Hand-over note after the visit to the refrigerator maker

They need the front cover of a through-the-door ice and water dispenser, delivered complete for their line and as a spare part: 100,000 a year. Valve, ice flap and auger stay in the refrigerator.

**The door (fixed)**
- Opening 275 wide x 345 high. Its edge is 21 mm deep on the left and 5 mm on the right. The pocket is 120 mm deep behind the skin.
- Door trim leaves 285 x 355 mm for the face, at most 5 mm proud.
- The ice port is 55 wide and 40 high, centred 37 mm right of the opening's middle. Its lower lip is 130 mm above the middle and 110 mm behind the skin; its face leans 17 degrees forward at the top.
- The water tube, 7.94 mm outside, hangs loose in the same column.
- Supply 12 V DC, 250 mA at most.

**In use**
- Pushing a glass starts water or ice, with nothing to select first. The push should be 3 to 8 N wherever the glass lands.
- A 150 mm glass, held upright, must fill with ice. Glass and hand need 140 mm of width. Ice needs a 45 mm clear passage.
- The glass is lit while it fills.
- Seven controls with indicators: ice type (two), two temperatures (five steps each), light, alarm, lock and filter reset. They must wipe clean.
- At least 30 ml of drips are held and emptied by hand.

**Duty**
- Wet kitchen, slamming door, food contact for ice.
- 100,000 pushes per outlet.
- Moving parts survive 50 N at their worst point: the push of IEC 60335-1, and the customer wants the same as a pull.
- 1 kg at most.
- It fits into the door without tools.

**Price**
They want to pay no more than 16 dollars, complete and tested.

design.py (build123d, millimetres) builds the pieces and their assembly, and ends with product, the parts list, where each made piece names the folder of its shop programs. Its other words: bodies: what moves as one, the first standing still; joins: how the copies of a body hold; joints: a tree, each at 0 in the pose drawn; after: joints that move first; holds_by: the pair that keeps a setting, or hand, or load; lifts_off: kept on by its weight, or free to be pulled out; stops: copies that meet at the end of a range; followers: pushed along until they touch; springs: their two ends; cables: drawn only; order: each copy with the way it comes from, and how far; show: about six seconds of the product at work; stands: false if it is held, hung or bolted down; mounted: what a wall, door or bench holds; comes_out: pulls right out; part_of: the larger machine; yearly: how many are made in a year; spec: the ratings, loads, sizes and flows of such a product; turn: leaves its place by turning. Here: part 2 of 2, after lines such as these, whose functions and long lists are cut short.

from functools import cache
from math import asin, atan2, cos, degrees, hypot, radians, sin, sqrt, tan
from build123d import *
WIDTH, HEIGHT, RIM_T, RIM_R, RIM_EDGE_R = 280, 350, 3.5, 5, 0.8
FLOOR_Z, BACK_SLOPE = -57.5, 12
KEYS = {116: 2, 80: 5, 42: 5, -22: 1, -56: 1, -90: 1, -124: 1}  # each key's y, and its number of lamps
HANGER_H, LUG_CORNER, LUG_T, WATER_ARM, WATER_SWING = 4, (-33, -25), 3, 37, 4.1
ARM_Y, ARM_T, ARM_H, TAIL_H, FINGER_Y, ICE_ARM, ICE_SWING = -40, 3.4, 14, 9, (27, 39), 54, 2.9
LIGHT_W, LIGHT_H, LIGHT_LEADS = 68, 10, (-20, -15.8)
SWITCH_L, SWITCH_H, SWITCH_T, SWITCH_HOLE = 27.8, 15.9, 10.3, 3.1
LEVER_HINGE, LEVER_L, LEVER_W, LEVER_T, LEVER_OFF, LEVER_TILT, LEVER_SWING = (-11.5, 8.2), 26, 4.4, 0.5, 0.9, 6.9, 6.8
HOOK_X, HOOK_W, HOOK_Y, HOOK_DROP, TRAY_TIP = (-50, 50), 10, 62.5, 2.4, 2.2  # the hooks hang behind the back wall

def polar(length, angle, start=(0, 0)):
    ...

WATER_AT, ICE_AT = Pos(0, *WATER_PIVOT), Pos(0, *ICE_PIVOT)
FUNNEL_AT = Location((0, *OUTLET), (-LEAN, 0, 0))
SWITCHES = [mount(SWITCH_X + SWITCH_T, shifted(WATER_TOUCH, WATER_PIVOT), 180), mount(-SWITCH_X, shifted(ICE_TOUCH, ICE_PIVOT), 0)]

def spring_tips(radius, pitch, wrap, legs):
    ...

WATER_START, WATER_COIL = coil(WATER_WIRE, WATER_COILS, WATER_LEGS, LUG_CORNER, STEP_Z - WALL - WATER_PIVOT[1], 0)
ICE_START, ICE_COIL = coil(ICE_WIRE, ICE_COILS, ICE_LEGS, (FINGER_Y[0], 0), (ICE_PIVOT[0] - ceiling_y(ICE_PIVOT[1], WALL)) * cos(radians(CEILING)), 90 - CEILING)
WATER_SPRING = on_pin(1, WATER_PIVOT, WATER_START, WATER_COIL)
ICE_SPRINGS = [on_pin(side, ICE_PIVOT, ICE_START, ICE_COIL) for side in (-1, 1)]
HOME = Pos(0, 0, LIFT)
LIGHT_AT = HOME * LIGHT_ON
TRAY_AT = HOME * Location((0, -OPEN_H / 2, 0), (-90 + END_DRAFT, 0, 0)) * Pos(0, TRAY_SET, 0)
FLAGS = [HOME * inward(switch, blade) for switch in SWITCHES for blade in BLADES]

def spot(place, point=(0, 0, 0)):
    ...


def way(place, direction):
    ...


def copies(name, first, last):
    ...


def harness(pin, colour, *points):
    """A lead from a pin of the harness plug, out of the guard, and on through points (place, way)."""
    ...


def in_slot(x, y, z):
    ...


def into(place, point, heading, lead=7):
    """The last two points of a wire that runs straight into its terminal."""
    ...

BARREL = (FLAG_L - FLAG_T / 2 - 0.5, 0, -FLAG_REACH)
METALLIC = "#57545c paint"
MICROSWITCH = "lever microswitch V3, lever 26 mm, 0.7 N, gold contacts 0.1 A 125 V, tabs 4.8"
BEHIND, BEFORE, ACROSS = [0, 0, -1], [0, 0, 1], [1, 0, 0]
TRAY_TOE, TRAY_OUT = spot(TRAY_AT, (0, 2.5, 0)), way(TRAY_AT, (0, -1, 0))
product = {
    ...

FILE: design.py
    "pieces": {
        "Housing": {"folder": "housing", "material": "ABS", "finish": METALLIC},
        "Fascia": {"folder": "fascia", "material": "PC", "finish": "#c5ccd2 paint"},
        "Water paddle": {"folder": "water_paddle", "material": "ABS", "finish": "#747078 paint"},
        "Ice paddle": {"folder": "ice_paddle", "material": "ABS GF20", "finish": "#747078 paint"},
        "Funnel": {"folder": "funnel", "material": "copolyester", "finish": "clear"},
        "Drip tray": {"folder": "drip_tray", "material": "ABS", "finish": "#747078 paint"},
        "Water spring": {"folder": "water_spring", "material": "stainless spring steel 301", "finish": "stainless steel"},
        "Ice spring": {"folder": "ice_spring", "material": "stainless spring steel 301", "finish": "stainless steel"},
        "Reflector": {"folder": "reflector", "material": "ABS", "finish": "white plastic"},
        "Display board": {"folder": "display_board", "material": "FR4", "finish": "green plastic"},
        "Light board": {"folder": "light_board", "material": "FR4", "finish": "green plastic"},
        "Wire guard": {"folder": "wire_guard", "material": "ABS", "finish": "white plastic"},
        "Touch pad": {"bought": "conductive fabric-over-foam gasket 13 x 10, 13 long, with conductive adhesive", "material": "foam", "finish": "grey foam", "grams": 0.2},
        "Microswitch body": {"bought": MICROSWITCH, "material": "pbt", "finish": "black plastic", "grams": 6.1},
        "Microswitch lever": {"bought": MICROSWITCH, "material": "stainless steel 304", "finish": "stainless steel", "grams": 0.6},
        "Flag terminal": {"bought": "push-on flag receptacle 4.8 x 0.5, tinned", "material": "brass", "finish": "tin", "grams": 0.5},
        "Switch screw": {"bought": "TAPPING 2.9x19", "material": "stainless steel 304", "finish": "stainless steel"},
        "Screw": {"bought": "TAPPING 2.9x8", "material": "stainless steel 304", "finish": "stainless steel"},
    },
    "bodies": {"frame": ["Housing-1"], "water paddle": ["Water paddle-1"], "ice paddle": ["Ice paddle-1"], "tray": ["Drip tray-1"],
               "water switch lever": ["Microswitch lever-1"], "ice switch lever": ["Microswitch lever-2"]},

    # The fascia lies on double-sided tape, silicone keeps the light board in its slots, and the flags push on and grip by their own spring
    "joins": [["Fascia-1", "Housing-1", "glue"], ["Light board-1", "Funnel-1", "glue"], *[[pad, "Display board-1", "glue"] for pad in copies("Touch pad", 1, len(KEYS))],
              *[[f"Flag terminal-{k + 1}", f"Microswitch body-{k // 2 + 1}", "press"] for k in range(4)]],
    "joints": [
        {"name": "water", "type": "hinge", "on": "frame", "moves": "water paddle", "at": spot(HOME * WATER_AT), "axis": [1, 0, 0], "range": [0, WATER_SWING]},
        {"name": "ice", "type": "hinge", "on": "frame", "moves": "ice paddle", "at": spot(HOME * ICE_AT), "axis": [1, 0, 0], "range": [0, ICE_SWING]},
        *[{"name": f"{name} switch", "type": "hinge", "on": "frame", "moves": f"{name} switch lever", "at": spot(HOME * place, (*LEVER_HINGE, SWITCH_T / 2)),
           "axis": way(place, BEHIND), "range": [0, LEVER_SWING]} for name, place in zip(("water", "ice"), SWITCHES)],
        # The tray rests on the floor of the recess; a hand lifts its hooks off the back wall, and then draws it out
        {"name": "tray", "type": "turn-slide", "on": "frame", "moves": "tray", "at": TRAY_TOE, "axis": TRAY_OUT, "about": ACROSS,
         "range": {"turn": [0, TRAY_TIP], "slide": [0, HOOK_Y + 10]}, "after": {"tray.turn": TRAY_TIP}, "comes_out": True, "lifts_off": True, "holds_by": "hand"},
    ],
    "stops": [{"joint": "water", "at": 0, "between": ["Water paddle-1", "Housing-1"]}, {"joint": "water", "at": WATER_SWING, "between": ["Water paddle-1", "Funnel-1"]},
              {"joint": "ice", "at": 0, "between": ["Ice paddle-1", "Funnel-1"]}, {"joint": "ice", "at": ICE_SWING, "between": ["Ice paddle-1", "Funnel-1"]},
              {"joint": "tray.turn", "at": 0, "between": ["Drip tray-1", "Housing-1"]}, {"joint": "tray.slide", "at": 0, "between": ["Drip tray-1", "Housing-1"]}],
    "followers": [{"joint": "water switch", "between": ["Microswitch lever-1", "Water paddle-1"], "toward": -1},
                  {"joint": "ice switch", "between": ["Microswitch lever-2", "Ice paddle-1"], "toward": -1}],
    "springs": [{"copy": f"{name} spring-{k}", "from": ["frame", spot(HOME * place, spring_tips(*size)[1])], "to": [f"{name.lower()} paddle", spot(HOME * place, spring_tips(*size)[0])]}
                for name, places, size in (("Water", [WATER_SPRING], WATER_COIL), ("Ice", ICE_SPRINGS, ICE_COIL)) for k, place in enumerate(places, 1)],
    "cables": [
        harness(1, "orange", in_slot(-40, 0.8, -1), in_slot(40, 0.8, -1), (spot(HOME, (68, 140, -62)), [0, -0.8, -0.6]), *into(FLAGS[1], BARREL, BEFORE, 5)),
        harness(2, "white", in_slot(-40, -0.8, -1), in_slot(40, -0.8, -1), (spot(HOME, (62, 150, -64)), [0.3, 0, -1]), *into(FLAGS[0], BARREL, BEFORE, 5)),
        harness(3, "blue", in_slot(-40, -0.8, 1), in_slot(-28, -0.8, 1), *into(LIGHT_AT, (LIGHT_LEADS[0], 0, 0), BEFORE, 4)),
        harness(4, "black", in_slot(-40, 0.8, 1), in_slot(-28, 0.8, 1), *into(LIGHT_AT, (LIGHT_LEADS[1], 0, 0), BEFORE, 4)),
        harness(5, "yellow", *into(FLAGS[2], BARREL, BEFORE, 5)),
        harness(6, "red", (spot(HOME, (-70, 150, -62)), [0, 0.6, -0.8]), *into(FLAGS[3], BARREL, BEFORE, 5)),
    ],
    "order": [
        {"put": ["Housing-1"]},
        {"put": ["Fascia-1"], "from": BEFORE, "travel": 10},
        {"put": ["Reflector-1"], "from": BEHIND, "travel": 40},
        {"put": copies("Touch pad", 1, len(KEYS)), "from": BEHIND, "travel": 20},  # they are stuck on the board first, and go in with it
        {"put": ["Display board-1"], "from": BEHIND, "travel": 40},
        {"put": copies("Screw", 1, 6), "from": BEHIND, "travel": 20},
        {"group": "water lever", "steps": [{"put": ["Water paddle-1"]}, {"put": ["Water spring-1"], "turn": {"at": spot(HOME * WATER_AT), "axis": ACROSS, "angle": 10}, "from": ACROSS, "travel": 20}]},
        {"put": ["@water lever"], "from": BEHIND, "travel": 110},
        {"group": "ice lever", "steps": [{"put": ["Ice paddle-1"]}, *[{"put": [f"Ice spring-{k}"], "turn": {"at": spot(HOME * ICE_AT), "axis": ACROSS, "angle": 10}, "from": [side, 0, 0], "travel": 20}
                                                                     for k, side in ((1, -1), (2, 1))]]},
        {"put": ["@ice lever"], "turn": {"at": spot(HOME * ICE_AT), "axis": ACROSS, "angle": -1.5}, "path": [[0, 0, -4.7], [0, *polar(140, -BACK_SLOPE)], [0, 0, -60]]},
        {"group": "chute", "steps": [
            {"put": ["Funnel-1"]},
            {"put": ["Light board-1"], "from": way(LIGHT_AT, (0, 1, 0)), "travel": 20},
            {"put": ["Microswitch body-1", "Microswitch lever-1"], "from": [1, 0, 0], "travel": 40},
            {"put": ["Switch screw-1"], "from": [1, 0, 0], "travel": 40},
            {"put": ["Microswitch body-2", "Microswitch lever-2"], "from": [-1, 0, 0], "travel": 40},
            {"put": ["Switch screw-2"], "from": [-1, 0, 0], "travel": 40},
            *[{"put": [f"Flag terminal-{k + 1}"], "from": way(place, (1, 0, 0)), "travel": 10} for k, place in enumerate(FLAGS)]]},
        {"put": ["@chute"], "from": [0, 1, 0], "travel": 130},  # both paddles stay in their saddles; a finger holds the ice paddle back meanwhile
        {"put": copies("Screw", 9, 12), "from": BEHIND, "travel": 20},
        {"put": ["Wire guard-1"], "from": BEHIND, "travel": 30},  # the harness is plugged in before this step
        {"put": copies("Screw", 7, 8), "from": BEHIND, "travel": 30},
        {"put": ["Drip tray-1"], "path": [way(TRAY_AT, (0, 0, HOOK_DROP)), way(TRAY_AT, (0, -HOOK_Y - 10, 0))]},
    ],
    "spec": {"volts": 12, "watts": 2, "size": [WIDTH, HEIGHT, None],
             "flows": [{"of": "ice and melt water", "bar": 0, "in": spot(HOME * FUNNEL_AT, (0, 65, 0)), "out": spot(HOME * FUNNEL_AT, (0, 8, 0)), "bore": 50}],
             "loads": [{"joint": "water", "newtons": 50}, {"joint": "ice", "newtons": 50}],  # the push of IEC 60335-1
             "work": [{"drive": "water", "by": "finger", "out": "water switch", "travel": 5, "newtons": 18},
                      {"drive": "ice", "by": "finger", "out": "ice switch", "travel": 5, "newtons": 18}]},

    "show": [{"light": True, "seconds": 0.5}, {"move": {"water": WATER_SWING}, "seconds": 0.9}, {"move": {"water": 0}, "seconds": 0.7},
             {"move": {"ice": ICE_SWING}, "seconds": 0.9}, {"move": {"ice": 0}, "seconds": 0.7}, {"move": {"tray.turn": TRAY_TIP}, "seconds": 0.3},
             {"move": {"tray.slide": 45}, "seconds": 0.9}, {"move": {"tray.slide": 0}, "seconds": 0.8}, {"move": {"tray.turn": 0}, "seconds": 0.3}],
}
